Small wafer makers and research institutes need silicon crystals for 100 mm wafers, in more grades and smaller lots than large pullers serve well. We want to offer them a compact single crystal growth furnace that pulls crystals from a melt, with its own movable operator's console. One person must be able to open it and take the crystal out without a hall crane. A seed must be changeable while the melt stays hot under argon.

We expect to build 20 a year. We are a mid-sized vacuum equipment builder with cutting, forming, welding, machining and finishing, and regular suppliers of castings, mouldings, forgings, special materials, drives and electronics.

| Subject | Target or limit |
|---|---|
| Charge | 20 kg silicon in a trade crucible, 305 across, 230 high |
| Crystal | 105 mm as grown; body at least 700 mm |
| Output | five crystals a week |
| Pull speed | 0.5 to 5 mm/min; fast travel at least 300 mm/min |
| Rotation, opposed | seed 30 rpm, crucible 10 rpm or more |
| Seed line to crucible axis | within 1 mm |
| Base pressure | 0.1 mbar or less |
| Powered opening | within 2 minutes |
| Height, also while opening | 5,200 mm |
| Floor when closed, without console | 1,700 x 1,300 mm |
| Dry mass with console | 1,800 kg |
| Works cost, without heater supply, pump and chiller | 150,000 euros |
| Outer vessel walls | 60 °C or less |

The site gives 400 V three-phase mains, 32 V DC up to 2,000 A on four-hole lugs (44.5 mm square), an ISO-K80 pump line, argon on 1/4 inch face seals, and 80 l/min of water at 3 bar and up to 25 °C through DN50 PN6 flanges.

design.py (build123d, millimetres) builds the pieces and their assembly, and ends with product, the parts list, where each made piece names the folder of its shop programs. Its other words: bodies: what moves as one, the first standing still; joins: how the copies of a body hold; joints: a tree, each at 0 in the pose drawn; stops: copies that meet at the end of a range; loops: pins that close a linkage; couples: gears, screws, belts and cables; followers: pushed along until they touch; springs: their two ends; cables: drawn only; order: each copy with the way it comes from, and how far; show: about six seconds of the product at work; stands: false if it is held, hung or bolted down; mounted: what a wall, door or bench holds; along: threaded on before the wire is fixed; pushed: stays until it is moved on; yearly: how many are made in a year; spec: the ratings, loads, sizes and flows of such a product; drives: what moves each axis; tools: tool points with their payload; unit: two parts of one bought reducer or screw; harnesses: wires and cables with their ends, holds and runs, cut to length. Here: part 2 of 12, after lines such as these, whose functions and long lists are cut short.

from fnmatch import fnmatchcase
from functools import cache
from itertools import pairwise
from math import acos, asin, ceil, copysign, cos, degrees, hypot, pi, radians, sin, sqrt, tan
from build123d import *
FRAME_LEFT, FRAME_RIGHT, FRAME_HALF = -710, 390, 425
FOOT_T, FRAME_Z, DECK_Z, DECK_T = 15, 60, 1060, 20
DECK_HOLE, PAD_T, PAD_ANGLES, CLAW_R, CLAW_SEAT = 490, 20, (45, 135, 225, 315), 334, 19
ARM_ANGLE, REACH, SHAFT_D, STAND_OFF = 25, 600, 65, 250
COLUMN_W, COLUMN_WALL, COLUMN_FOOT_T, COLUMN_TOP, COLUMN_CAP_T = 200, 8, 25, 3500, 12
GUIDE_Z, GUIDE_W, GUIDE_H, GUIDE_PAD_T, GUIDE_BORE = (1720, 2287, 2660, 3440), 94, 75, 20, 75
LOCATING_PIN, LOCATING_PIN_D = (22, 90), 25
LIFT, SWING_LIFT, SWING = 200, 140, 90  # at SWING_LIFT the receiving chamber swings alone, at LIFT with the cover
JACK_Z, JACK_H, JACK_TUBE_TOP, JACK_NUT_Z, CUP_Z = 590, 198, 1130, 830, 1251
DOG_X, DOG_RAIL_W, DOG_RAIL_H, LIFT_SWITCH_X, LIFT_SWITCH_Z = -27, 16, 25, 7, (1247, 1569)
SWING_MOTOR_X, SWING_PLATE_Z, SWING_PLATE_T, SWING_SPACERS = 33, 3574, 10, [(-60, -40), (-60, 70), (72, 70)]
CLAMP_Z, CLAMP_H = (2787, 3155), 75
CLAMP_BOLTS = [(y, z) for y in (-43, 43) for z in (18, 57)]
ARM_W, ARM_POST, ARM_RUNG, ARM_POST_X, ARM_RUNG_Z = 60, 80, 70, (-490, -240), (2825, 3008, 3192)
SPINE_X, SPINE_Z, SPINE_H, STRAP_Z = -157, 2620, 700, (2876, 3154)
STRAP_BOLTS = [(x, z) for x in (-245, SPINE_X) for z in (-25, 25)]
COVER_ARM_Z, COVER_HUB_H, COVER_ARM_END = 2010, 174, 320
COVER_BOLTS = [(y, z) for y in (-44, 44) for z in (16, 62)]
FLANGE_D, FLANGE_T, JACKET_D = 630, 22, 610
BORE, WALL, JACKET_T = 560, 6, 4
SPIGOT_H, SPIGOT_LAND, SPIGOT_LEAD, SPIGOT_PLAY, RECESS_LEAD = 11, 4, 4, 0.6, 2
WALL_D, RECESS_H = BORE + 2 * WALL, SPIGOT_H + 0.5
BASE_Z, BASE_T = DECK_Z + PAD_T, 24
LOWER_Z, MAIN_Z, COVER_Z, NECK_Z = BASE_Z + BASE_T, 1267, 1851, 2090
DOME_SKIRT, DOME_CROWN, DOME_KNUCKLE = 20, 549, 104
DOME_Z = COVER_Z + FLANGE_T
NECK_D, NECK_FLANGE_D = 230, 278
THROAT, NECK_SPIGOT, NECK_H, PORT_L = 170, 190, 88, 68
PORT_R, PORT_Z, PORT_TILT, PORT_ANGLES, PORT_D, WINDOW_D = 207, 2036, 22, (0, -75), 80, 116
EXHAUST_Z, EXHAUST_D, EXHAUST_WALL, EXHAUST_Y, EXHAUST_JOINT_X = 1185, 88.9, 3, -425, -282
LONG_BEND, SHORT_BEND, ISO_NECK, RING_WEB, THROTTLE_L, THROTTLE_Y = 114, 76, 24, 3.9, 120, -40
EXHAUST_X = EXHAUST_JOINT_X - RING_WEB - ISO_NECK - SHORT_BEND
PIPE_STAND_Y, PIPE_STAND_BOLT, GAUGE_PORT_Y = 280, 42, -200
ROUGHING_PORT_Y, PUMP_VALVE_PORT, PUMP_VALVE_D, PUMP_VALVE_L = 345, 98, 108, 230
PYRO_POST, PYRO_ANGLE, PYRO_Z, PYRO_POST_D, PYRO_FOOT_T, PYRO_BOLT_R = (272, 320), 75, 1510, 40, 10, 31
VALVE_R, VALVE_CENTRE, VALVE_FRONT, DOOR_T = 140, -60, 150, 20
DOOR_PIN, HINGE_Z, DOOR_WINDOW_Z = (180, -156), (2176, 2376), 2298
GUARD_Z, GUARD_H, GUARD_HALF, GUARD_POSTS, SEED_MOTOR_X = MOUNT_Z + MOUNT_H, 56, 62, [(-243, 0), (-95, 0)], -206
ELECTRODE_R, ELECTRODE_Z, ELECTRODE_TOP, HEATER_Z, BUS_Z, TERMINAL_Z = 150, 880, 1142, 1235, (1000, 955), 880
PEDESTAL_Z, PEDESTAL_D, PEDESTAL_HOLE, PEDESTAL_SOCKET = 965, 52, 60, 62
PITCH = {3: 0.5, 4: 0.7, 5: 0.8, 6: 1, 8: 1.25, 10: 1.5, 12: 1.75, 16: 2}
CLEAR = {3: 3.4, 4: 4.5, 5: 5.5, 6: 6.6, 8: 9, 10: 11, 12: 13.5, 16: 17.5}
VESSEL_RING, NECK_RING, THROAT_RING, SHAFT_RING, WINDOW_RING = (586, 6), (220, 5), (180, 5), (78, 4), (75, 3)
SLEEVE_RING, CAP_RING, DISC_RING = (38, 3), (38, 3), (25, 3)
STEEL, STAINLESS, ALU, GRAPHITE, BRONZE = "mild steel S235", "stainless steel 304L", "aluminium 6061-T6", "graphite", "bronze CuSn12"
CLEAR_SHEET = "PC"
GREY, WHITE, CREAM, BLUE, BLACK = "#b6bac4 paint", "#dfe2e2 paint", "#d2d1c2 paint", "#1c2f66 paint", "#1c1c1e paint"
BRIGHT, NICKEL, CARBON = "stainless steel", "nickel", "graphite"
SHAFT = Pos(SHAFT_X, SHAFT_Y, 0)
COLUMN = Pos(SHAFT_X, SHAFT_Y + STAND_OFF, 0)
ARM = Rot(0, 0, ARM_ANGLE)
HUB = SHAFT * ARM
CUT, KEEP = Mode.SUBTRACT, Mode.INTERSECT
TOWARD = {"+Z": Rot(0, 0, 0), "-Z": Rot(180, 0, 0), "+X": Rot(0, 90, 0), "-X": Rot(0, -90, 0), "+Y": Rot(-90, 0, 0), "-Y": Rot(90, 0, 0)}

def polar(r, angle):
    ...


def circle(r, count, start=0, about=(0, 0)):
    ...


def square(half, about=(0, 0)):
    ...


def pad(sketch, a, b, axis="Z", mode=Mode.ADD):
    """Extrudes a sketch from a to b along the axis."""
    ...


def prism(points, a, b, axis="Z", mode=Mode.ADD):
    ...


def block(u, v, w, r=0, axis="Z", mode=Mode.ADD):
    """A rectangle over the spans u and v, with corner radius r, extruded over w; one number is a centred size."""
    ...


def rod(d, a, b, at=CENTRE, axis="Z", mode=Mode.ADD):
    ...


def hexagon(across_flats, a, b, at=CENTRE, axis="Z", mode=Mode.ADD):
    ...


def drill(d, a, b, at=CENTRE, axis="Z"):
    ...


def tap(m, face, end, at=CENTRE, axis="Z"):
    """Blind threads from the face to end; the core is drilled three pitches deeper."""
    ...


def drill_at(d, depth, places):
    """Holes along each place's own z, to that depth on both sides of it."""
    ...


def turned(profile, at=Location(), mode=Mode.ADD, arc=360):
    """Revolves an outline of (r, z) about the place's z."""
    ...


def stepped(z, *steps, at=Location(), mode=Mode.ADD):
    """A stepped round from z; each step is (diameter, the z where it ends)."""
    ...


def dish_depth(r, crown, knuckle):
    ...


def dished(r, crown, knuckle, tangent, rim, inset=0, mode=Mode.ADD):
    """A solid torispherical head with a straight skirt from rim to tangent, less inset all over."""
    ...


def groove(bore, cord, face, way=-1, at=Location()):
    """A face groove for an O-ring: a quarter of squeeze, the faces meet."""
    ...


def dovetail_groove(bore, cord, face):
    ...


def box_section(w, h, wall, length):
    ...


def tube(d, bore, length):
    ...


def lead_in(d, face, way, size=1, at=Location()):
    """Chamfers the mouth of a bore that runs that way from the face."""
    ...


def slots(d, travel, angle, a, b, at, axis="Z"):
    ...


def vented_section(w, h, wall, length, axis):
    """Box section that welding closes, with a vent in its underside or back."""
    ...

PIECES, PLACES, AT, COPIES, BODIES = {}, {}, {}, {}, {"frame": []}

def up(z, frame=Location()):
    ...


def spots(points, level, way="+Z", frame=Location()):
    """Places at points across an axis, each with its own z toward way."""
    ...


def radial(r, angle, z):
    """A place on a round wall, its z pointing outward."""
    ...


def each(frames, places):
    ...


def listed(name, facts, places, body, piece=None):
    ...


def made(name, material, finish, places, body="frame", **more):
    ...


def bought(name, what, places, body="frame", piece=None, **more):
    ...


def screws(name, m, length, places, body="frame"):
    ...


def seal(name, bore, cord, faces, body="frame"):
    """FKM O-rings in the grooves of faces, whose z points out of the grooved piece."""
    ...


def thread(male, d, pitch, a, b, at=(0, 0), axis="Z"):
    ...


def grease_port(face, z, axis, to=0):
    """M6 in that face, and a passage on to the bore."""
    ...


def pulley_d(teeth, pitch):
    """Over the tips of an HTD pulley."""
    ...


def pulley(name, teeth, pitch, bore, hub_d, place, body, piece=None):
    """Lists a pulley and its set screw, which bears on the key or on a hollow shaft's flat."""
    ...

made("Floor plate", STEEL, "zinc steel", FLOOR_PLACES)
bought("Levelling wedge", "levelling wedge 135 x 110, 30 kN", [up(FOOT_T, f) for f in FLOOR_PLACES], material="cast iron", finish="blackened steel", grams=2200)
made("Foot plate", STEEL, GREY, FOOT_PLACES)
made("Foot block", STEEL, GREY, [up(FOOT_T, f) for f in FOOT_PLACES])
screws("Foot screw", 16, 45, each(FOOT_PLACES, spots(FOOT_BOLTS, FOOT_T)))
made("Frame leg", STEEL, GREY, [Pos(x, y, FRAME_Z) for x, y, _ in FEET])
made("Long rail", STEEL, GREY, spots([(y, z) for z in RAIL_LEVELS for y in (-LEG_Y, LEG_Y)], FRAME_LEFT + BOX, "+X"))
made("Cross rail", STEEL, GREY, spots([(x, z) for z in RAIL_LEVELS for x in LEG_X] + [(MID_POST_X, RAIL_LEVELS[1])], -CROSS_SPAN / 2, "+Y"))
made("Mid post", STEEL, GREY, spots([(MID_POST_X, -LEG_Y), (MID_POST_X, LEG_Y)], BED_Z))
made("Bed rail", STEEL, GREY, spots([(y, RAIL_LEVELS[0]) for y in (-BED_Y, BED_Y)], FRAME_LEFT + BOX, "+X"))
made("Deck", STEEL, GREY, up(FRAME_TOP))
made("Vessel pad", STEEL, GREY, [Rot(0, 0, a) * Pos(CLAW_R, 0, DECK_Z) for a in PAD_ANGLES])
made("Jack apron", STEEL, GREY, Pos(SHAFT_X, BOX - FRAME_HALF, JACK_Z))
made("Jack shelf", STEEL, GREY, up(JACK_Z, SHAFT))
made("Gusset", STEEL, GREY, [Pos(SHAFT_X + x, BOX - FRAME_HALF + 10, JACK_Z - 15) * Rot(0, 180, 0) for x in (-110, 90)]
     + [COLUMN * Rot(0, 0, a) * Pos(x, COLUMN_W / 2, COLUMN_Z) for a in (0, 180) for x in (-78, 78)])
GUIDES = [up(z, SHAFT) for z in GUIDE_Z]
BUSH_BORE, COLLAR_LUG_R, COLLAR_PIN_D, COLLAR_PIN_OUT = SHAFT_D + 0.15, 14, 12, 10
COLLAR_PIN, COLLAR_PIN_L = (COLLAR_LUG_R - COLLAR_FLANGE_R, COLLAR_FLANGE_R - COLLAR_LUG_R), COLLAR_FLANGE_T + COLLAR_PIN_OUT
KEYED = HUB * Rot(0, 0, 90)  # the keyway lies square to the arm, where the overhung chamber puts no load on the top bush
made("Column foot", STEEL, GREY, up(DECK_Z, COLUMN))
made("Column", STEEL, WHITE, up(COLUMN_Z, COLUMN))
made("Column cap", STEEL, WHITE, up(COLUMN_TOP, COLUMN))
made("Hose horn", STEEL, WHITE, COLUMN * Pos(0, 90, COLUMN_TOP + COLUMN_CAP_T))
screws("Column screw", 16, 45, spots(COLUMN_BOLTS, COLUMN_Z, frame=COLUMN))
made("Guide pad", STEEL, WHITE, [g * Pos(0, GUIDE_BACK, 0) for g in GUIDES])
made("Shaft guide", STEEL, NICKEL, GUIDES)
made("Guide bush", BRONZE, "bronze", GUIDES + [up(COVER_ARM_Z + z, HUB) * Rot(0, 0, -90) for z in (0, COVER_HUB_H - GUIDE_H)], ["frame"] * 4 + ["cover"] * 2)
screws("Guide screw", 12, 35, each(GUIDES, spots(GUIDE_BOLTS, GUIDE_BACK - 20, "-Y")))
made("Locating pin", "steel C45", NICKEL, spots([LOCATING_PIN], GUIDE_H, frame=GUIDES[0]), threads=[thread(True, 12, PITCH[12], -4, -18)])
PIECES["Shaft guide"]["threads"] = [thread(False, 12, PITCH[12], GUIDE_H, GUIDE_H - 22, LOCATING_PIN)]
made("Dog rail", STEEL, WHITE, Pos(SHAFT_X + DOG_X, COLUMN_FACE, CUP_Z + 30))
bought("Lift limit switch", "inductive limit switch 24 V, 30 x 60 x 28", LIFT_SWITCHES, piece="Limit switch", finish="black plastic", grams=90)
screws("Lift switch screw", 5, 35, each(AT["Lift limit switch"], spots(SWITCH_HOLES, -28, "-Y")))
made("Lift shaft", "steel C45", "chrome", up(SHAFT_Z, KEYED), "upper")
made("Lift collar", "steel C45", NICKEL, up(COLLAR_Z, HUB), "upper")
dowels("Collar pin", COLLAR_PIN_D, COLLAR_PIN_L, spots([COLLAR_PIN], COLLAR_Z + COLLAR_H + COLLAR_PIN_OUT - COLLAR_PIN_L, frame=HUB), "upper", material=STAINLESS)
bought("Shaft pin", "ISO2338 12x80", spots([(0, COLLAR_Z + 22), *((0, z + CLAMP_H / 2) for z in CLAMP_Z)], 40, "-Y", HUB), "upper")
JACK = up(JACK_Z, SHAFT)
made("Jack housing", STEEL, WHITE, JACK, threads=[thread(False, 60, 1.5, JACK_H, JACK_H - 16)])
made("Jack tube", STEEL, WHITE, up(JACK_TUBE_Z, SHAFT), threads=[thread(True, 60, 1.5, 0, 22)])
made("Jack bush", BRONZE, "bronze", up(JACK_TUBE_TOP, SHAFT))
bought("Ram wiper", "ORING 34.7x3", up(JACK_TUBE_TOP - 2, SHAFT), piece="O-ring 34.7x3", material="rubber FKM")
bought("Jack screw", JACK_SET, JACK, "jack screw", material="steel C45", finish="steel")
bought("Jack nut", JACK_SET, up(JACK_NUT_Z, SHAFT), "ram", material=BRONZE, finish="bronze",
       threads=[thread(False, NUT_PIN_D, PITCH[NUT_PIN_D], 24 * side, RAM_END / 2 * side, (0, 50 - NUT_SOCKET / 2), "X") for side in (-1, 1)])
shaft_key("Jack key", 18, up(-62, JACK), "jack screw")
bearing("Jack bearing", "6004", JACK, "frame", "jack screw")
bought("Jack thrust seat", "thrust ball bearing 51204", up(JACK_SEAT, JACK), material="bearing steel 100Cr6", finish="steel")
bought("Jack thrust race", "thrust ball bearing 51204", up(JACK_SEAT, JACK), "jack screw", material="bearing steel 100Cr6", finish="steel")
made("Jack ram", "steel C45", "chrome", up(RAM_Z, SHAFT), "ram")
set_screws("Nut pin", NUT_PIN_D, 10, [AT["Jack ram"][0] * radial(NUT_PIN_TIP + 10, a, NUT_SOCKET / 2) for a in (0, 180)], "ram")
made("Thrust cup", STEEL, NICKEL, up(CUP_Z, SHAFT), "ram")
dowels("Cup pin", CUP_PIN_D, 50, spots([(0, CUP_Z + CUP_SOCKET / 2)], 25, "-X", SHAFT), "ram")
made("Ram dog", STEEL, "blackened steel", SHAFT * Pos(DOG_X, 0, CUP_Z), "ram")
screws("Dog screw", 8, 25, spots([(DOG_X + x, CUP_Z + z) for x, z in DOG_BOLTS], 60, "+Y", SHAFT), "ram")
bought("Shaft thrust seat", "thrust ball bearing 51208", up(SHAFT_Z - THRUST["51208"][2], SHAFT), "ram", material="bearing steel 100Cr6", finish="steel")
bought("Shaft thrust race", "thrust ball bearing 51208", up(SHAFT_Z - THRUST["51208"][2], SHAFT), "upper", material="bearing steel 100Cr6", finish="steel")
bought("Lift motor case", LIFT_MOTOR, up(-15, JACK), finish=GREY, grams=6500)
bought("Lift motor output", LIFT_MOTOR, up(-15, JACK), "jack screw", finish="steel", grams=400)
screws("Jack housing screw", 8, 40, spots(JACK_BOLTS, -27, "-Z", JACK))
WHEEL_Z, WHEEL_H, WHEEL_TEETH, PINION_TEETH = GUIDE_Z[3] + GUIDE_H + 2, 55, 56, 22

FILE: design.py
SWING_MOTOR = COLUMN * Pos(SWING_MOTOR_X, 0, SWING_PLATE_Z + SWING_PLATE_T)
SWING_CENTRES, BELT_TAKE_UP, SWING_MOTOR_BOLT = hypot(SWING_MOTOR_X, STAND_OFF), 6, 38
OUT_SWITCH_R, OUT_SWITCH_ANGLE, SWITCH_PITCH = 56, 103, 1
OUT_SWITCH = (OUT_SWITCH_R * cos(radians(OUT_SWITCH_ANGLE)), OUT_SWITCH_R * sin(radians(OUT_SWITCH_ANGLE)) - STAND_OFF)
# At home a rail on the arm's back comes face on to a switch and a stop screw, at any lift. Both are set with the chamber seated
HOME_R, HOME_Z, HOME_FACE, HOME_PLAY, HOME_SCREW_L = 200, 2984, ARM_W / 2 + DOG_RAIL_H, 0.05, 35
HOME_T, HOME_H, HOME_GAP, HOME_FOOT, HOME_SWITCH_Z, HOME_SCREW_Z = 10, 70, 2, 80, 18, 52
HOME = up(HOME_Z, SHAFT)
HOME_SWITCH, HOME_SCREW = spots([(HOME_R, HOME_SWITCH_Z), (HOME_R, HOME_SCREW_Z)], HOME_FACE + HOME_GAP + HOME_T, "+Y", ARM)


def make_swing_wheel():
    """A hole in its face comes under a switch when the chamber has swung out."""
    d = pulley_d(WHEEL_TEETH, 8)
    with BuildPart() as p:
        rod(d, 2, WHEEL_H)
        drill(5, 2, WHEEL_H, circle(d / 2 - 0.8, WHEEL_TEETH))
        rod(d + 6, 0, 2)
        drill(SHAFT_D, 0, WHEEL_H)
        block((0, SHAFT_D / 2 + 4.2), 17.9, (0, WHEEL_H), mode=CUT)
        drill(14, WHEEL_H - 10, WHEEL_H, [polar(OUT_SWITCH_R, OUT_SWITCH_ANGLE + SWING - KEYED.orientation.Z)])
    return p.part


def make_wheel_washer():
    with BuildPart() as p:
        tube(90, SHAFT_D + 0.5, 2)
    return p.part


def make_keeper_bush():
    with BuildPart() as p:
        turned([(0, -1.8), (45, -1.8), (45, 0), (GUIDE_BORE / 2 + 0.03, 0), (GUIDE_BORE / 2 + 0.03, 9), (GUIDE_BORE / 2 - 0.5, 10), (0, 10)])
        drill(SHAFT_D + 1, -2, 10)
    return p.part


def make_swing_spacer():
    with BuildPart() as p:
        tube(18, CLEAR[8], SWING_PLATE_Z - COLUMN_TOP - COLUMN_CAP_T)
    return p.part


def make_swing_plate():
    """Carries the gearmotor and keeps the wheel down."""
    with BuildPart() as p:
        prism([(-25, -STAND_OFF), (25, -STAND_OFF), (25, -55, 15), (88, -55, 5), (88, 85, 5), (-75, 85, 5), (-75, -55, 5), (-25, -55, 15)], 0, SWING_PLATE_T)
        rod(96, 0, SWING_PLATE_T, [(0, -STAND_OFF)])
        drill(GUIDE_BORE, 0, SWING_PLATE_T, [(0, -STAND_OFF)])
        drill(30, 0, SWING_PLATE_T, [(SWING_MOTOR_X, 0)])
        slots(CLEAR[6], BELT_TAKE_UP, 90, 0, SWING_PLATE_T, square(SWING_MOTOR_BOLT, (SWING_MOTOR_X, 0)))
        drill(12, 0, SWING_PLATE_T, [OUT_SWITCH])
        drill(CLEAR[8], 0, SWING_PLATE_T, SWING_SPACERS)
    return p.part


def make_swing_switch():
    """With its lock nut; the cable leaves at the side."""
    with BuildPart() as p:
        rod(12, -10.5, 20)
        hexagon(17, 0, 4)
    return p.part


def make_home_bracket():
    """Its foot lies on the column's side, its leg along the arm."""
    t, foot, heel, near = HOME_T, COLUMN_W / 2, STAND_OFF - COLUMN_W / 2 + HOME_FOOT, HOME_FACE + HOME_GAP
    knee = [(foot + off, (near + off) / cos(radians(ARM_ANGLE)) + (foot + off) * tan(radians(ARM_ANGLE)), 2.5 * t - off) for off in (0, t)]
    toe = [tuple((ARM * Pos(HOME_R + 22, near + off)).position)[:2] for off in (0, t)]
    with BuildPart() as p:
        prism([(foot, heel), knee[0], *toe, knee[1], (foot + t, heel)], 0, HOME_H)
        drill_at(12, t, [HOME_SWITCH, HOME_SCREW])
    return p.part


def make_swing_motor_case():
    motor = Pos(-42, 0, 0)
    with BuildPart() as p:
        block((-70, 50), 100, (0, 85), 14)
        stepped(85, (60, 100), (40, 108), at=Pos(10, 0, 0))
        stepped(85, (70, 100), (104, 112), (82, 195), at=motor)
        with Locations(motor * Pos(0, 0, 155)):
            with PolarLocations(42, 18):
                Box(7, 3, 76)
        turned([(0, 195), (46, 195), (46, 234, 12), (0, 234)], motor)
        block((-130, -80), (132, 200), 64, 8, "Y")
        drill(18.2, 0, 10)
        drill(6, 0, 14, square(SWING_MOTOR_BOLT))
    return p.part


# The chamber moves at 23 mm/s. The home switch trips with the neck 1.5 short and the stop screw ends the run-on, where the spigot's cone catches 6.
# The hanging ingot swings by 11 where it has 32 of room
SWING_GEARMOTOR = "double worm geared motor 400 V 60 W, 1500:1, 0.93 rpm, 25 N m, with brake"
made("Wheel washer", "phosphor bronze", "bronze", up(WHEEL_Z - 2, SHAFT))
made("Keeper bush", BRONZE, "bronze", up(SWING_PLATE_Z, SHAFT))
bought("Swing wheel", "HTD pulley 56-8M-50 bore 65 with keyway and a sensing hole", up(WHEEL_Z, KEYED), "swing wheel", material="steel C45", finish="blackened steel")
bought("Feather key", "parallel key DIN 6885 18x11x50", up(WHEEL_Z + 2, KEYED), "swing wheel", material="steel C45", finish="steel")
bought("Swing belt", "toothed belt HTD 824-8M-30", up(WHEEL_Z + 14, SHAFT) * Rot(0, 0, degrees(acos(SWING_MOTOR_X / SWING_CENTRES))), material="rubber CR", finish="black rubber")
made("Swing spacer", STEEL, "blackened steel", spots(SWING_SPACERS, COLUMN_TOP + COLUMN_CAP_T, frame=COLUMN))
made("Swing plate", STEEL, NICKEL, up(SWING_PLATE_Z, COLUMN), threads=[thread(False, 12, SWITCH_PITCH, SWING_PLATE_T, 0, OUT_SWITCH)])
made("Home bracket", STEEL, WHITE, HOME, threads=[{"male": False, "d": 12, "pitch": pitch, "from": list(at.position), "to": list(up(-HOME_T, at).position)}
                                                  for at, pitch in ((HOME_SWITCH, SWITCH_PITCH), (HOME_SCREW, PITCH[12]))])
bought("Swing switch", "inductive sensor M12x1 x 30, 24 V", [HOME * HOME_SWITCH, *spots([OUT_SWITCH], SWING_PLATE_Z + SWING_PLATE_T, frame=COLUMN)], finish=NICKEL, grams=25,
       threads=[thread(True, 12, SWITCH_PITCH, 0, -10.5)])
screws("Home screw", 12, HOME_SCREW_L, up(HOME_SCREW_L + HOME_PLAY - HOME_GAP - HOME_T, HOME * HOME_SCREW))
screws("Swing plate screw", 8, 80, spots(SWING_SPACERS, SWING_PLATE_Z + SWING_PLATE_T, frame=COLUMN))
bought("Swing motor case", SWING_GEARMOTOR, SWING_MOTOR, finish=BLUE, grams=5200, threads=[thread(False, 6, 1, 0, 14, at) for at in square(SWING_MOTOR_BOLT)])
bought("Swing motor shaft", SWING_GEARMOTOR, SWING_MOTOR * TOWARD["-Z"], "swing pinion", finish="steel", grams=160)
screws("Swing motor screw", 6, 20, spots(square(SWING_MOTOR_BOLT), -SWING_PLATE_T, "-Z", SWING_MOTOR))
pulley("Swing pinion", PINION_TEETH, 8, 18, 40, up(-69, SWING_MOTOR), "swing pinion")


# ---------------------------------------------------------------- upper arm: a welded ladder, clamped and pinned to the shaft
ARM_Z, ARM_H = CLAMP_Z[0] + 3, CLAMP_Z[1] + CLAMP_H - CLAMP_Z[0] - 6
CLAMPS = [up(z, HUB) for z in CLAMP_Z]
CLAMP_FACE = REACH + ARM_POST_X[0] - ARM_POST / 2 - 12
CLAMP_BORE, CLAMP_SLIT, PINCH_BOLTS = SHAFT_D - 0.06, 3, [(-46, 20), (-46, 55)]
STRAP_X, STRAP_SLEEVE_D, STRAP_SLEEVE_BORE, STRAP_SLEEVE_WELD = (-300, -120), 25, 14.5, 3
STRAP_HOLES = [(x, s + z) for s in STRAP_Z for x, z in STRAP_BOLTS]


def make_arm_clamp():
    with BuildPart() as p:
        block((-60, CLAMP_FACE), 110, (0, CLAMP_H), 4)
        drill(CLAMP_BORE, 0, CLAMP_H)
        lead_in(CLAMP_BORE, CLAMP_H, -1)
        block((-60, 0), CLAMP_SLIT, (0, CLAMP_H), mode=CUT)
        drill(17.5, -55, -43, PINCH_BOLTS, "Y")
        drill(CLEAR[10], -43, 0, PINCH_BOLTS, "Y")
        tap(10, 0, 20, PINCH_BOLTS, "Y")
        tap(10, CLAMP_FACE, CLAMP_FACE - 22, CLAMP_BOLTS, "X")
        drill(12, -55, 55, [(0, CLAMP_H / 2)], "Y")
    return p.part


def make_arm_plate():
    with BuildPart() as p:
        block(110, (0, CLAMP_H), (0, 12), 3, "X")
        drill(CLEAR[10], 0, 12, CLAMP_BOLTS, "X")
    return p.part


def make_inner_arm_post():
    with BuildPart() as p:
        vented_section(ARM_POST, ARM_W, 4, ARM_H, "Y")
    return p.part


def make_outer_arm_post():
    with BuildPart() as p:
        box_section(ARM_POST, ARM_W, 4, ARM_H)
        drill(STRAP_SLEEVE_D, -ARM_W, ARM_W, [(x - ARM_POST_X[1], s + z - ARM_Z) for s in STRAP_Z for x, z in STRAP_BOLTS[:2]], "Y")
    return p.part


def make_arm_cap():
    with BuildPart() as p:
        block(ARM_POST, ARM_W, (0, 3), 8)
    return p.part


def make_arm_rung():
    with BuildPart() as p:
        vented_section(ARM_RUNG, ARM_W, 4, ARM_POST_X[1] - ARM_POST_X[0] - ARM_POST, "X")
    return p.part


def make_strap():
    with BuildPart() as p:
        block(STRAP_X, 95, (0, 12), 3, "Y")
        drill(CLEAR[12], 0, 12, STRAP_BOLTS, "Y")
        drill(16, 0, 12, [(STRAP_X[0] + 22, 0)], "Y")
    return p.part


def make_strap_sleeve():
    """Welded through a box section and dressed flush, so that the screw doesn't crush it."""
    with BuildPart() as p:
        rod(STRAP_SLEEVE_D, 0, ARM_W)
        chamfer(p.edges().filter_by(GeomType.CIRCLE), STRAP_SLEEVE_WELD)
        drill(STRAP_SLEEVE_BORE, 0, ARM_W)
    return p.part


def make_adjuster_lug():
    with BuildPart() as p:
        block((-25, 0), 90, (-20, 0), axis="X")
        drill(8, -20, 0, [(-9, -25), (-9, 25)], "X")
    return p.part


made("Arm clamp", STEEL, NICKEL, CLAMPS, "upper")
screws("Pinch screw", 10, 60, each(CLAMPS, spots(PINCH_BOLTS, -43, "-Y")), "upper")
made("Arm plate", STEEL, WHITE, [c * Pos(CLAMP_FACE, 0, 0) for c in CLAMPS], "upper")
screws("Arm screw", 10, 30, each(CLAMPS, spots(CLAMP_BOLTS, CLAMP_FACE + 12, "+X")), "upper")
made("Inner arm post", STEEL, WHITE, ARM * Pos(ARM_POST_X[0], 0, ARM_Z), "upper")
made("Outer arm post", STEEL, WHITE, ARM * Pos(ARM_POST_X[1], 0, ARM_Z), "upper")
made("Arm cap", STEEL, WHITE, [ARM * Pos(x, 0, z) for x in ARM_POST_X for z in (ARM_Z - 3, ARM_Z + ARM_H)], "upper")
made("Arm rung", STEEL, WHITE, spots([(0, z) for z in ARM_RUNG_Z], ARM_POST_X[0] + ARM_POST / 2, "+X", ARM), "upper")
made("Strap", STEEL, NICKEL, [ARM * Pos(0, y, z) for y in (-ARM_W / 2 - 12, ARM_W / 2) for z in STRAP_Z], "upper")
made("Strap sleeve", STAINLESS, BRIGHT, spots(STRAP_HOLES, -ARM_W / 2, "+Y", ARM), "upper")
screws("Strap screw", 12, 100, spots(STRAP_HOLES, -ARM_W / 2 - 12, "-Y", ARM), "upper")
bought("Strap nut", "ISO4032 M12", spots(STRAP_HOLES, ARM_W / 2 + 12, "+Y", ARM), "upper")
listed("Home nut", PIECES["Strap nut"], HOME * HOME_SCREW, "frame", "Strap nut")
listed("Home rail", PIECES["Dog rail"], HUB * Pos(HOME_R, ARM_W / 2, ARM_Z) * Rot(0, 0, 180), "upper", "Dog rail")
made("Adjuster lug", STEEL, WHITE, [ARM * Pos(STRAP_X[0] - 8, -ARM_W / 2, z) for z in STRAP_Z], "upper")
screws("Adjuster screw", 8, 40, each(AT["Adjuster lug"], spots([(-9, -25), (-9, 25)], -32, "-X")), "upper")


# ---------------------------------------------------------------- cover arm: the shaft's collar picks it up near the top of the lift
COVER_ARM = up(COVER_ARM_Z, HUB)
COVER_ARM_ROOT, COVER_ARM_TIP, HUB_R, LUG_PLATE_T = 50, 80, 14, 20
HUB_NIPPLE_Z = (GUIDE_H / 2, COVER_HUB_H - GUIDE_H / 2)


def make_cover_hub():
    with BuildPart() as p:
        block(2 * COVER_ARM_ROOT, 2 * COVER_ARM_ROOT, (0, COVER_HUB_H), HUB_R)
        drill(GUIDE_BORE, 0, COVER_HUB_H)
        drill(COLLAR_PIN_D + 0.5, 0, COLLAR_PIN_OUT + 2, [COLLAR_PIN])
        for z in HUB_NIPPLE_Z:
            grease_port(COVER_ARM_ROOT, z, "Y")
    return p.part


def make_cover_arm():
    with BuildPart() as p:
        prism([(COVER_ARM_ROOT, 10), (COVER_ARM_END, 10), (COVER_ARM_END, COVER_ARM_TIP), (COVER_ARM_ROOT + 25, COVER_HUB_H), (COVER_ARM_ROOT, COVER_HUB_H)], -20, 20, "Y")
    return p.part


def make_cover_arm_sole():
    """With the eye that the locating pin enters."""
    eye = (Rot(0, 0, -ARM_ANGLE) * Pos(*LOCATING_PIN, 0)).position
    with BuildPart() as p:
        prism([(COVER_ARM_ROOT, -30), (COVER_ARM_END, -30), (COVER_ARM_END, 30), (130, 30, 20), (eye.X + 16, eye.Y + 20, 10), (eye.X - 20, eye.Y + 20, 12),
               (eye.X - 20, COVER_ARM_ROOT + 4), (COVER_ARM_ROOT, COVER_ARM_ROOT - 4)], 0, 10)
        drill(LOCATING_PIN_D + 0.5, 0, 10, [(eye.X, eye.Y)])
    return p.part


def make_cover_arm_plate():
    with BuildPart() as p:
        block(116, (-6, 86), (0, 12), 3, "X")
        drill(CLEAR[10], 0, 12, COVER_BOLTS, "X")
    return p.part


def make_cover_lug_plate():
    with BuildPart() as p:
        block(116, (-6, 86), (0, LUG_PLATE_T), 3, "X")
        drill(10, 0, LUG_PLATE_T, COVER_BOLTS, "X")
    return p.part


def make_cover_lug():
    start, end = COVER_ARM_END + 12 + LUG_PLATE_T, REACH - NECK_D / 2
    with BuildPart() as p:
        prism([(start, 0), (end - 70, 14), (end, 30), (end, 55), (end - 40, 55), (end - 60, 72), (start, COVER_ARM_TIP)], -15, 15, "Y")
    return p.part


made("Cover hub", STEEL, WHITE, COVER_ARM, "cover")
made("Cover arm", STEEL, WHITE, COVER_ARM, "cover")
made("Cover arm sole", STEEL, WHITE, COVER_ARM, "cover")
made("Cover arm plate", STEEL, WHITE, COVER_ARM * Pos(COVER_ARM_END, 0, 0), "cover")
made("Cover lug plate", STAINLESS, BRIGHT, COVER_ARM * Pos(COVER_ARM_END + 12, 0, 0), "cover")
made("Cover lug", STAINLESS, BRIGHT, COVER_ARM, "cover")
screws("Cover arm screw", 10, 30, spots(COVER_BOLTS, COVER_ARM_END, "-X", COVER_ARM), "cover")
bought("Grease nipple", "grease nipple DIN 71412 A M6", [*each(GUIDES, [radial(GUIDE_W / 2, 180, GUIDE_H / 2)]), JACK * radial(60, 90, 120), SHAFT * radial(30, 90, JACK_NUT_Z - 15),
                                                         SHAFT * radial(45, 180, CUP_Z + 95), *(COVER_ARM * radial(COVER_ARM_ROOT, 90, z) for z in HUB_NIPPLE_Z)],
       ["frame"] * 6 + ["ram", "cover", "cover"], material="free-cutting steel 11SMnPb30", finish="zinc steel", threads=[thread(True, 6, 1, 0, -4.5)])


# ---------------------------------------------------------------- vessel: double walls, TIG welded inside, water between
NIPPLE_D, NIPPLE_L = 14, 40
ELECTRODES = circle(ELECTRODE_R, 4, 45)
BASE_NIPPLES, CHANNEL_DEPTH, CHANNEL_LEDGE, ELECTRODE_HOLE = circle(222, 2, 20), 12, 4, 34
OUTER_CHANNEL, INNER_CHANNEL, SPOKE_W, DAM_W, CHANNEL_CORNER = (195, 270), (76, 110), 60, 20, 10
LOWER_H, MAIN_H = MAIN_Z - LOWER_Z - 2 * FLANGE_T, COVER_Z - MAIN_Z - 2 * FLANGE_T
LOWER, MAIN, DOME = up(LOWER_Z + FLANGE_T), up(MAIN_Z + FLANGE_T), up(DOME_Z)
LOWER_NIPPLES = [radial(JACKET_D / 2, 112, 25), radial(JACKET_D / 2, 95, LOWER_H - 20)]
MAIN_NIPPLES = [radial(JACKET_D / 2, 172, 30), radial(JACKET_D / 2, 140, MAIN_H - 25)]
EXHAUST_PORT, PYRO_PORT = radial(JACKET_D / 2, -90, EXHAUST_Z - LOWER_Z - FLANGE_T), radial(JACKET_D / 2, PYRO_ANGLE, PYRO_Z - MAIN_Z - FLANGE_T)
FURNACE_RELIEF_PORT = radial(JACKET_D / 2, 75, LOWER_H / 2)
WELD_SOCKET_D, JACKET_SOCKET = 24, radial(JACKET_D / 2, 120, MAIN_H - 25)  # for a cut-out beside the main jacket's outlet
DOME_FORM = (JACKET_D / 2, DOME_CROWN, DOME_KNUCKLE)
DOME_TOP, DOME_INSET = DOME_SKIRT + dish_depth(*DOME_FORM), (JACKET_D - BORE) / 2 - WALL


def on_crown(angle, lean):
    """A place on the dome's crown, its z pointing outward."""
    return Rot(0, 0, angle) * Pos(0, 0, DOME_TOP - DOME_CROWN) * Rot(0, lean, 0) * Pos(0, 0, DOME_CROWN)


DOME_NIPPLES = [radial(JACKET_D / 2, 185, 11), on_crown(80, 17)]  # the outlet lies above the whole inner dome
PORTS = [Rot(0, 0, a) * Pos(PORT_R, 0, PORT_Z - DOME_Z) * Rot(0, PORT_TILT, 0) for a in PORT_ANGLES]
BELLOWS_BOLTS = circle(56, 6)
NECK_INLET = radial(NECK_FLANGE_D / 2, 150, -12)
KF = {16: (30, 17.2, 20), 25: (40, 26.2, 28)}  # ISO 2861: outside, recess, tube


def make_water_nipple():
    """A barb for 12 mm hose, welded into a jacket."""
    r = NIPPLE_D / 2
    with BuildPart() as p:
        turned([(4, -4), (r, -4), (r, 14), (6, 14), (6, NIPPLE_L - 8), (6.5, NIPPLE_L - 8), (6.5, NIPPLE_L - 7), (5.5, NIPPLE_L), (4, NIPPLE_L)])
    return p.part


def spigot(d, face):
    """Its 30 degree cone catches a flange that comes down as much as 6 aside, and its land centres it."""
    turned([(0, face), (d / 2, face), (d / 2, face + SPIGOT_LAND), (d / 2 - SPIGOT_LEAD, face + SPIGOT_H), (0, face + SPIGOT_H)])


def recess(spigot_d):
    drill(spigot_d + SPIGOT_PLAY, 0, RECESS_H)
    lead_in(spigot_d + SPIGOT_PLAY, 0, 1, RECESS_LEAD)


def channel_plan(wider=0):
    """The base plate's water goes half round the outer ring, in along a spoke, both ways round the shaft's seal, out along the other spoke and round the other half."""
    with BuildSketch(mode=Mode.PRIVATE) as s:
        for inner, outer in (OUTER_CHANNEL, INNER_CHANNEL):
            Circle(outer + wider)
            Circle(inner - wider, mode=CUT)
        with PolarLocations(ELECTRODE_R, 2):
            Rectangle(OUTER_CHANNEL[0] - INNER_CHANNEL[0], SPOKE_W + 2 * wider)
        with PolarLocations(sum(OUTER_CHANNEL) / 2, 2), Locations((0, (SPOKE_W + DAM_W) / 2)):
            Rectangle(OUTER_CHANNEL[1] - ELECTRODE_R, DAM_W - 2 * wider, mode=CUT)
        fillet([corner for corner in s.vertices() if abs(corner.Y) > 1], CHANNEL_CORNER)
    return s.sketch


def make_base_plate():
    with BuildPart() as p:
        stepped(0, (600, 14), (FLANGE_D, BASE_T))
        spigot(WALL_D, BASE_T)
        drill(BORE, BASE_T, BASE_T + SPIGOT_H)
        groove(*VESSEL_RING, BASE_T)
        pad(channel_plan(CHANNEL_LEDGE), 0, JACKET_T, mode=CUT)  # the cover's seat
        pad(channel_plan(), 0, CHANNEL_DEPTH, mode=CUT)
        drill(PEDESTAL_HOLE, 0, BASE_T)
        drill(ELECTRODE_HOLE, 0, BASE_T, ELECTRODES)
        for x, y in ELECTRODES:
            groove(*SLEEVE_RING, BASE_T, at=Pos(x, y, 0))
        tap(6, 0, 14, BELLOWS_BOLTS)
    return p.part


def make_channel_cover():
    with BuildPart() as p:
        pad(channel_plan(CHANNEL_LEDGE - 0.2), 0, JACKET_T)
        drill(NIPPLE_D, 0, JACKET_T, BASE_NIPPLES)
    return p.part


def make_recess_flange():
    with BuildPart() as p:
        tube(FLANGE_D, BORE, FLANGE_T)
        recess(WALL_D)
    return p.part


def make_spigot_flange():
    with BuildPart() as p:
        rod(FLANGE_D, 0, FLANGE_T)
        spigot(WALL_D, FLANGE_T)
        drill(BORE, 0, FLANGE_T + SPIGOT_H)
        groove(*VESSEL_RING, FLANGE_T)
        tap(8, FLANGE_T, FLANGE_T - 13, circle(FLANGE_D / 2 - 7, 3))  # for eye bolts
    return p.part


def make_lower_wall():
    with BuildPart() as p:
        tube(WALL_D, BORE, LOWER_H)
        drill_at(EXHAUST_D, 40, [EXHAUST_PORT])
        drill_at(KF[25][2], 40, [FURNACE_RELIEF_PORT])
    return p.part


def make_lower_jacket():
    with BuildPart() as p:
        tube(JACKET_D, JACKET_D - 2 * JACKET_T, LOWER_H)
        drill_at(EXHAUST_D, 40, [EXHAUST_PORT])
        drill_at(KF[25][2], 40, [FURNACE_RELIEF_PORT])
        drill_at(NIPPLE_D, 10, LOWER_NIPPLES)
    return p.part


def make_main_wall():
    with BuildPart() as p:
        tube(WALL_D, BORE, MAIN_H)
        drill_at(KF[25][2], 40, [PYRO_PORT])
    return p.part


def make_main_jacket():
    with BuildPart() as p:
        tube(JACKET_D, JACKET_D - 2 * JACKET_T, MAIN_H)
        drill_at(KF[25][2], 40, [PYRO_PORT])
        drill_at(NIPPLE_D, 10, MAIN_NIPPLES)
        drill_at(WELD_SOCKET_D, 10, [JACKET_SOCKET])
    return p.part


def make_jacket_baffle():
    with BuildPart() as p:
        tube(JACKET_D - 2 * JACKET_T - 1, WALL_D, JACKET_T)
        block((0, JACKET_D), 80, (0, JACKET_T), mode=CUT)
    return p.part


def make_jacket_divider():
    """Stands between the lower jacket's nipples, so that the water goes all round."""
    with BuildPart() as p:
        block((BORE / 2 + WALL, JACKET_D / 2 - JACKET_T - 0.5), JACKET_T, (0, LOWER_H))
    return p.part


def make_vessel_claw():
    """It bears on the flange's rim, so that the four centre the vessel."""
    ledge, nose, rim = BASE_T + FLANGE_T, JACKET_D / 2 + 2 - CLAW_R, FLANGE_D / 2 - CLAW_R
    with BuildPart() as p:
        prism([(rim, 0), (20, 0), (20, ledge + 10), (nose, ledge + 10), (nose, ledge), (rim, ledge)], -20, 20, "Y")
        drill(CLEAR[12], 0, ledge + 10)
        drill(20, CLAW_SEAT, ledge + 10)
    return p.part


def dome_shell(inset, t):
    dished(*DOME_FORM, DOME_SKIRT, 0, inset)
    dished(*DOME_FORM, DOME_SKIRT, 0, inset + t, CUT)
    drill(NECK_D, 0, DOME_TOP)
    drill_at(PORT_D, 80, PORTS)


def make_inner_dome():
    with BuildPart() as p:
        dome_shell(DOME_INSET, WALL)
    return p.part


def make_outer_dome():
    with BuildPart() as p:
        dome_shell(0, JACKET_T)
        drill_at(NIPPLE_D, 10, DOME_NIPPLES)
    return p.part


def make_cover_neck():
    with BuildPart() as p:
        stepped(-NECK_H, (NECK_D, -FLANGE_T), (NECK_FLANGE_D, 0))
        spigot(NECK_SPIGOT, 0)
        turned([(0, -NECK_H), (NECK_D / 2 - 8, -NECK_H), (NECK_D / 2 - 8, -45), (THROAT / 2, -FLANGE_T), (THROAT / 2, SPIGOT_H), (0, SPIGOT_H)], mode=CUT)
        dovetail_groove(*NECK_RING, 0)
        drill_at(10, 6, [NECK_INLET])
        drill_at(5, 60, [NECK_INLET])
    return p.part


def make_port_tube():
    with BuildPart() as p:
        tube(PORT_D, WINDOW_BORE, PORT_L)
    return p.part


WINDOW_T, WINDOW_BORE, WINDOW_BOLTS, WINDOW_WATER = 26, PORT_D - 10, circle(50, 4, 45), (43, 9)
PANE_D, PANE_T, PANE_Z, PANE_AIR = 86, 10, 18, 0.25
WINDOW_RING_T, CAMERA_W, CAMERA_H, CAMERA_Z, CAMERA_SHEET = 8, 44, 24, 34, 2
CAMERA_BOLTS, CAMERA_FOOT_BOLTS = circle(9, 2), [(46, -21), (46, 21)]


def make_window_seat():
    """Water crosses it in a drilled passage."""
    with BuildPart() as p:
        tube(WINDOW_D, WINDOW_BORE, WINDOW_T)
        drill(PANE_D + 2 * PANE_AIR, PANE_Z - PANE_AIR, WINDOW_T)
        groove(*WINDOW_RING, PANE_Z)
        tap(5, WINDOW_T, WINDOW_T - 7, WINDOW_BOLTS)
        drill(9, -60, 60, [WINDOW_WATER], "Y")
        drill(NIPPLE_D, 22, 60, [WINDOW_WATER], "Y")
        drill(NIPPLE_D, -60, -22, [WINDOW_WATER], "Y")
    return p.part


def make_window_pane():
    """It lies between two O-rings and touches no metal."""
    with BuildPart() as p:
        rod(PANE_D, 0, PANE_T)
    return p.part


def make_window_ring():
    """Each window can take the camera's bracket."""
    with BuildPart() as p:
        tube(WINDOW_D, WINDOW_BORE, WINDOW_RING_T)
        drill(PANE_D + 2 * PANE_AIR, 0, PANE_Z + PANE_T + PANE_AIR - WINDOW_T)
        groove(*WINDOW_RING, PANE_Z + PANE_T - WINDOW_T, 1)
        drill(CLEAR[5], 0, WINDOW_RING_T, WINDOW_BOLTS)
        drill(9.5, 4, WINDOW_RING_T, WINDOW_BOLTS)
        drill(4, 0, WINDOW_RING_T, CAMERA_FOOT_BOLTS)
    return p.part


def make_camera_bracket():
    """Holds the camera on the window's axis, under the sweep of the valve box's door."""
    t, back, top = CAMERA_SHEET, WINDOW_D / 2 + 6, CAMERA_Z + CAMERA_SHEET
    with BuildPart() as p:
        prism([(50, 0), (back, 0, 2 * t), (back, top, 2 * t), (-16, top), (-16, CAMERA_Z), (back - t, CAMERA_Z, t), (back - t, t, t), (50, t)], -14, 14, "Y")
        block((38, 54), 58, (0, t), 4)
        drill(CLEAR[4], 0, t, CAMERA_FOOT_BOLTS)
        drill(CLEAR[3], CAMERA_Z, top, CAMERA_BOLTS)
    return p.part


def make_camera():
    """It looks down the funnel at the bright meniscus, and gives the ingot's diameter."""
    with BuildPart() as p:
        block(CAMERA_W, CAMERA_W, (-CAMERA_H, 0), 4)
        stepped(-CAMERA_H - 12, (18, -CAMERA_H - 4), (14, -CAMERA_H))
        drill(14, -CAMERA_H - 12, -CAMERA_H - 10)
        rod(9, CAMERA_W / 2, CAMERA_W / 2 + 6, [(0, -CAMERA_H / 2)], "Y")
        drill(3, -6, 0, CAMERA_BOLTS)
    return p.part


STANDOFF_L, FILTER_T = GUARD_H - 2, 3


def make_glare_filter():
    """Dark, for looking at the melt through the front window."""
    with BuildPart() as p:
        block((-36, 54), 90, (0, FILTER_T), 12)
        drill(CLEAR[4], 0, FILTER_T, CAMERA_FOOT_BOLTS)
    return p.part


def standoffs(name, places, body):
    bought(name, f"hexagon standoff M4x{STANDOFF_L}, male and female", places, body, f"Standoff M4x{STANDOFF_L}", material="brass C360", finish=NICKEL,
           threads=[thread(True, 4, PITCH[4], 0, -4), thread(False, 4, PITCH[4], STANDOFF_L, STANDOFF_L - 12)])


def kf_flange(size, length, at=Location()):
    """A KF flange with its face at z = 0, looking along -z, and its tube to z = length."""
    outside, recess, neck = KF[size]
    turned([(recess / 2, 0), (outside / 2, 0), (outside / 2, 3), (neck / 2, 3 + 0.134 * (outside - neck)), (neck / 2, length),
            (neck / 2 - 2, length), (neck / 2 - 2, 2.5), (recess / 2, 2.5)], at)


KF_STUB, KF_ELBOW, NOZZLE_L = 60, 50, 45


def make_kf16_stub():
    with BuildPart() as p:
        kf_flange(16, KF_STUB - 15)
    return p.part


def make_kf25_stub():
    with BuildPart() as p:
        kf_flange(25, KF_STUB)
    return p.part

def make_centring_ring(lip, outside):
    with BuildPart() as p:
        stepped(-2, (lip, 0), (outside, RING_WEB), (lip, RING_WEB + 2))
        drill(lip - 2, -2, RING_WEB + 2)
    return p.part


def make_kf_clamp(size, side):
    """One half; the half toward +x carries the wing nut."""
    r, bore = KF[size][0] / 2, KF[size][2] / 2 + 1.5
    flank = [RING_WEB / 2 + 3 + 0.268 * (r - at) for at in (bore, r + 2)]
    with BuildPart() as p:
        turned([(bore, -8), (r + 7, -8), (r + 7, 8), (bore, 8), (bore, flank[0]), (r + 2, flank[1]), (r + 2, -flank[1]), (bore, -flank[0])])
        block(20, (r + 4, r + 18), 14, 2)
        rod(5, 10, 26, [(r + 12, 0)], "X")
        block((18, 28), (r, r + 24), 4)
        block((0, 50 * side), 100, 20, mode=KEEP)
    return p.part


def make_kf25_window():
    with BuildPart() as p:
        kf_flange(25, 14)
        rod(34, 10, 18)
    return p.part


def make_vacuum_gauge(size, d, length):
    with BuildPart() as p:
        kf_flange(size, 26)
        turned([(0, 24), (d / 2, 24), (d / 2, length, 3), (0, length)])
    return p.part


def make_hose_nozzle():
    with BuildPart() as p:
        kf_flange(25, 14)
        stepped(12, (KF[25][2], 15), (12, NOZZLE_L))
        drill(8, 0, NOZZLE_L)
    return p.part


def make_roughing_valve():
    """An angle valve with its side port toward +x; its poppet and spring are left out."""
    with BuildPart() as p:
        kf_flange(25, 30)
        kf_flange(25, 36, Pos(KF_ELBOW, 0, KF_ELBOW) * TOWARD["-X"])
        block(44, 44, (26, 78), 5)
        turned([(0, 78), (21, 78), (21, 132, 4), (0, 132)])
        drill(KF[25][2] - 4, 26, 68)
        drill(20, 0, 24, [(0, KF_ELBOW)], "X")
    return p.part


def make_relief_valve():
    with BuildPart() as p:
        kf_flange(25, 18)
        stepped(16, (30, 30), (13, 52))
        drill(9, 24, 52)
    return p.part


made("Base plate", STAINLESS, BRIGHT, up(BASE_Z))
made("Channel cover", STAINLESS, BRIGHT, up(BASE_Z))
made("Recess flange", STAINLESS, BRIGHT, [up(LOWER_Z), up(MAIN_Z), up(COVER_Z)], ["frame", "frame", "cover"])
made("Spigot flange", STAINLESS, BRIGHT, [up(MAIN_Z - FLANGE_T), up(COVER_Z - FLANGE_T)])
seal("Vessel seal", *VESSEL_RING, [up(LOWER_Z), up(MAIN_Z), up(COVER_Z)])
made("Lower wall", STAINLESS, BRIGHT, LOWER)
made("Lower jacket", STAINLESS, WHITE, LOWER)
made("Jacket divider", STAINLESS, BRIGHT, LOWER * Rot(0, 0, 103))
made("Main wall", STAINLESS, BRIGHT, MAIN)
made("Main jacket", STAINLESS, WHITE, MAIN)
made("Jacket baffle", STAINLESS, BRIGHT, [up(MAIN_H * (k + 1) // 4, MAIN) * Rot(0, 0, 180 * k - 20) for k in range(3)])
made("Vessel claw", STAINLESS, BRIGHT, [up(PAD_T, at) for at in AT["Vessel pad"]])
screws("Claw screw", 12, 35, [up(CLAW_SEAT, at) for at in AT["Vessel claw"]])
made("Inner dome", STAINLESS, BRIGHT, DOME, "cover")
made("Outer dome", STAINLESS, WHITE, DOME, "cover")
made("Cover neck", STAINLESS, BRIGHT, up(NECK_Z), "cover")
seal("Neck seal", *NECK_RING, [up(NECK_Z)], "cover")
made("Port tube", STAINLESS, BRIGHT, [DOME * up(-PORT_L, port) for port in PORTS], "cover")
WINDOWS = [DOME * port for port in PORTS] + [Pos(VALVE_FRONT + 2 * DOOR_T, 0, DOOR_WINDOW_Z) * TOWARD["+X"] * Rot(0, 0, 180)]
WINDOW_BODIES = ["cover", "cover", "door"]
made("Window seat", STAINLESS, BRIGHT, WINDOWS, WINDOW_BODIES)
seal("Window seal", *WINDOW_RING, [up(PANE_Z, w) for w in WINDOWS], WINDOW_BODIES)
made("Window pane", "quartz glass", "#5a3420 plastic", [up(PANE_Z, w) for w in WINDOWS], WINDOW_BODIES)
seal("Pane cushion", *WINDOW_RING, [up(PANE_Z + PANE_T, w) * TOWARD["-Z"] for w in WINDOWS], WINDOW_BODIES)
made("Window ring", STAINLESS, BRIGHT, [up(WINDOW_T, w) for w in WINDOWS], WINDOW_BODIES)
screws("Window screw", 5, 10, each(WINDOWS, spots(WINDOW_BOLTS, WINDOW_T + 4)), [body for body in WINDOW_BODIES for _ in WINDOW_BOLTS])
CAMERA_FOOT = up(WINDOW_T + WINDOW_RING_T, WINDOWS[0])
made("Camera bracket", STAINLESS, BRIGHT, CAMERA_FOOT, "cover")
bought("Camera", "smart camera 44 x 44 with lens, RS-485, 24 V 3 W", up(CAMERA_Z, CAMERA_FOOT), "cover", finish="#3a3a3c paint", grams=90,
       threads=[thread(False, 3, PITCH[3], 0, -6, at) for at in CAMERA_BOLTS])
screws("Camera screw", 3, 6, spots(CAMERA_BOLTS, CAMERA_Z + CAMERA_SHEET, frame=CAMERA_FOOT), "cover")
screws("Camera foot screw", 4, 8, spots(CAMERA_FOOT_BOLTS, CAMERA_SHEET, frame=CAMERA_FOOT), "cover")
FILTER_FOOT = up(WINDOW_T + WINDOW_RING_T, WINDOWS[1])
standoffs("Filter post", spots(CAMERA_FOOT_BOLTS, 0, frame=FILTER_FOOT), "cover")
made("Glare filter", CLEAR_SHEET, "#3a3a3c plastic", up(STANDOFF_L, FILTER_FOOT), "cover")
screws("Filter screw", 4, 12, spots(CAMERA_FOOT_BOLTS, STANDOFF_L + FILTER_T, frame=FILTER_FOOT), "cover")


# ---------------------------------------------------------------- exhaust line, ISO-K 80, and the pyrometer's post
EXHAUST_BORE = EXHAUST_D - 2 * EXHAUST_WALL
STUB_Y = (EXHAUST_Y + LONG_BEND, 6 - BORE / 2)
FRONT_PIPE_X = (EXHAUST_JOINT_X + ISO_NECK, -LONG_BEND)
SIDE_PIPE_Y = (EXHAUST_Y + SHORT_BEND, THROTTLE_Y - THROTTLE_L / 2 - RING_WEB - ISO_NECK)
REAR_PIPE_Y = (THROTTLE_Y + THROTTLE_L / 2 + RING_WEB + ISO_NECK, FRAME_HALF - ISO_NECK)
THROTTLE = Pos(EXHAUST_X, THROTTLE_Y, EXHAUST_Z)


def on_exhaust(y, way="+Y"):
    return Pos(EXHAUST_X, y, EXHAUST_Z) * TOWARD[way]


def iso_flange(at=Location()):
    """ISO 1609 clamp flange DN 80, its face at z = 0 looking along -z."""
    turned([(41.5, 0), (55, 0), (55, 12), (52.5, 12), (52.5, 10), (47.5, 10), (47.5, 12), (EXHAUST_D / 2, 12), (EXHAUST_D / 2, ISO_NECK), (41.5, ISO_NECK)], at)


def make_exhaust_flange():
    with BuildPart() as p:
        iso_flange()
    return p.part


def make_exhaust_stub():
    with BuildPart() as p:
        tube(EXHAUST_D, EXHAUST_BORE, STUB_Y[1] - STUB_Y[0])
    return p.part


def make_front_pipe():
    with BuildPart() as p:
        tube(EXHAUST_D, EXHAUST_BORE, FRONT_PIPE_X[1] - FRONT_PIPE_X[0])
    return p.part


def make_side_pipe():
    with BuildPart() as p:
        tube(EXHAUST_D, EXHAUST_BORE, SIDE_PIPE_Y[1] - SIDE_PIPE_Y[0])
        drill(KF[25][2], -EXHAUST_D, 0, [(0, GAUGE_PORT_Y - SIDE_PIPE_Y[0])], "Y")
    return p.part


def make_rear_pipe():
    with BuildPart() as p:
        tube(EXHAUST_D, EXHAUST_BORE, REAR_PIPE_Y[1] - REAR_PIPE_Y[0])
        drill(KF[25][2], -EXHAUST_D, 0, [(0, ROUGHING_PORT_Y - REAR_PIPE_Y[0])], "Y")
    return p.part


def make_elbow(bend):
    with BuildPart() as p:
        with BuildSketch(Plane.XZ):
            with Locations((bend, 0)):
                Circle(EXHAUST_D / 2)
                Circle(EXHAUST_BORE / 2, mode=CUT)
        revolve(axis=Axis.Z, revolution_arc=90)
    return p.part


def make_claw(with_bolt):
    back = RING_WEB / 2 + 12
    with BuildPart() as p:
        prism([(56, 0), (56, back), (52, back), (52, back - 2), (48.5, back - 2), (48.5, back + 7), (72, back + 7), (72, 0)], -6, 6, "Y")
        hexagon(13, back + 7, back + 13, [(63, 0)])
        if with_bolt:
            rod(8, -back - 13, 0, [(63, 0)])
        else:
            drill(8, 0, back + 13, [(63, 0)])
    return p.part


def make_throttle_body():
    with BuildPart() as p:
        rod(96, -THROTTLE_L / 2 + 22, THROTTLE_L / 2 - 22, axis="Y")
        iso_flange(Pos(0, -THROTTLE_L / 2, 0) * TOWARD["+Y"])
        iso_flange(Pos(0, THROTTLE_L / 2, 0) * TOWARD["-Y"])
        block(50, 72, (20, 60), 6)
        block(80, 72, (60, 88), 6)
        drill(83, -THROTTLE_L / 2, THROTTLE_L / 2, axis="Y")
        drill(10.1, -45, 60)
    return p.part


def make_throttle_vane():
    with BuildPart() as p:
        rod(82, -2, 2, axis="X")
        rod(10, -45, 60)
    return p.part


def make_pump_valve():
    """An angle valve with its side port, for the pump, toward +x. The pump's own vacuum holds it open while the pilot has current; its poppet and spring are left out."""
    port, d, long = PUMP_VALVE_PORT, PUMP_VALVE_D, PUMP_VALVE_L
    side = Pos(port, 0, port) * TOWARD["-X"]
    with BuildPart() as p:
        iso_flange()
        iso_flange(side)
        stepped(ISO_NECK, (EXHAUST_D, 40), (d, long - 60), (d + 16, long))
        stepped(ISO_NECK, (EXHAUST_D, port), at=side)
        block((-d / 2 - 45, 0), 32, (long - 50, long - 10), 4)
        stepped(0, (83, 46), (d - 8, long - 70), mode=CUT)
        stepped(0, (83, port), at=side, mode=CUT)
    return p.part


def make_pipe_stand():
    high = EXHAUST_Z - DECK_Z
    with BuildPart() as p:
        prism([(-54, 0), (54, 0), (54, 12), (28, 12, 7), (28, high - 30), (-28, high - 30), (-28, 12, 7), (-54, 12)], -10, 10, "Y")
        drill(EXHAUST_D, -10, 10, [(0, high)], "Y")
        drill(CLEAR[8], 0, 12, circle(PIPE_STAND_BOLT, 2))
    return p.part


def make_pyrometer_foot():
    with BuildPart() as p:
        rod(80, 0, PYRO_FOOT_T)
        drill(CLEAR[8], 0, PYRO_FOOT_T, circle(PYRO_BOLT_R, 4, 45))
    return p.part


PYRO_POST_H, PYRO_R = 615, 420
PYROMETER = radial(PYRO_R, PYRO_ANGLE, PYRO_Z)
PYRO_ARM = Pos(*PYRO_POST, PYRO_Z - 40) * Rot(0, 0, PYRO_ANGLE)
PYRO_SEAT = (PYRO_ARM.inverse() * PYROMETER).position
PYRO_BOLTS = circle(12, 2, 0, (PYRO_SEAT.X, PYRO_SEAT.Y))


def make_pyrometer_post():
    with BuildPart() as p:
        tube(PYRO_POST_D, PYRO_POST_D - 6, PYRO_POST_H)
    return p.part


def make_tube_plug(d, bore):
    with BuildPart() as p:
        stepped(-14, (bore, 0), (d, 6))
    return p.part


def make_pyrometer_arm():
    with BuildPart() as p:
        prism([(-28, -28, 12), (28, -28, 12), (28, 28), (PYRO_SEAT.X + 22, PYRO_SEAT.Y + 20, 5), (PYRO_SEAT.X - 22, PYRO_SEAT.Y + 20, 5), (-28, 28)], 0, 15)
        drill(PYRO_POST_D, 0, 15)
        drill(6, -28, 0, [(0, 7.5)], "Y")
        drill(CLEAR[5], 0, 15, PYRO_BOLTS)
    return p.part


def make_pyrometer():
    with BuildPart() as p:
        stepped(-50, (28, -30), (44, 60))
        block((10, 25), 24, 44)
        drill(5, 15, 25, [(0, -12), (0, 12)], "X")
    return p.part


EXHAUST_JOINTS = [Pos(EXHAUST_JOINT_X, EXHAUST_Y, EXHAUST_Z) * TOWARD["-X"], on_exhaust(SIDE_PIPE_Y[1] + ISO_NECK), on_exhaust(THROTTLE_Y + THROTTLE_L / 2), on_exhaust(FRAME_HALF)]
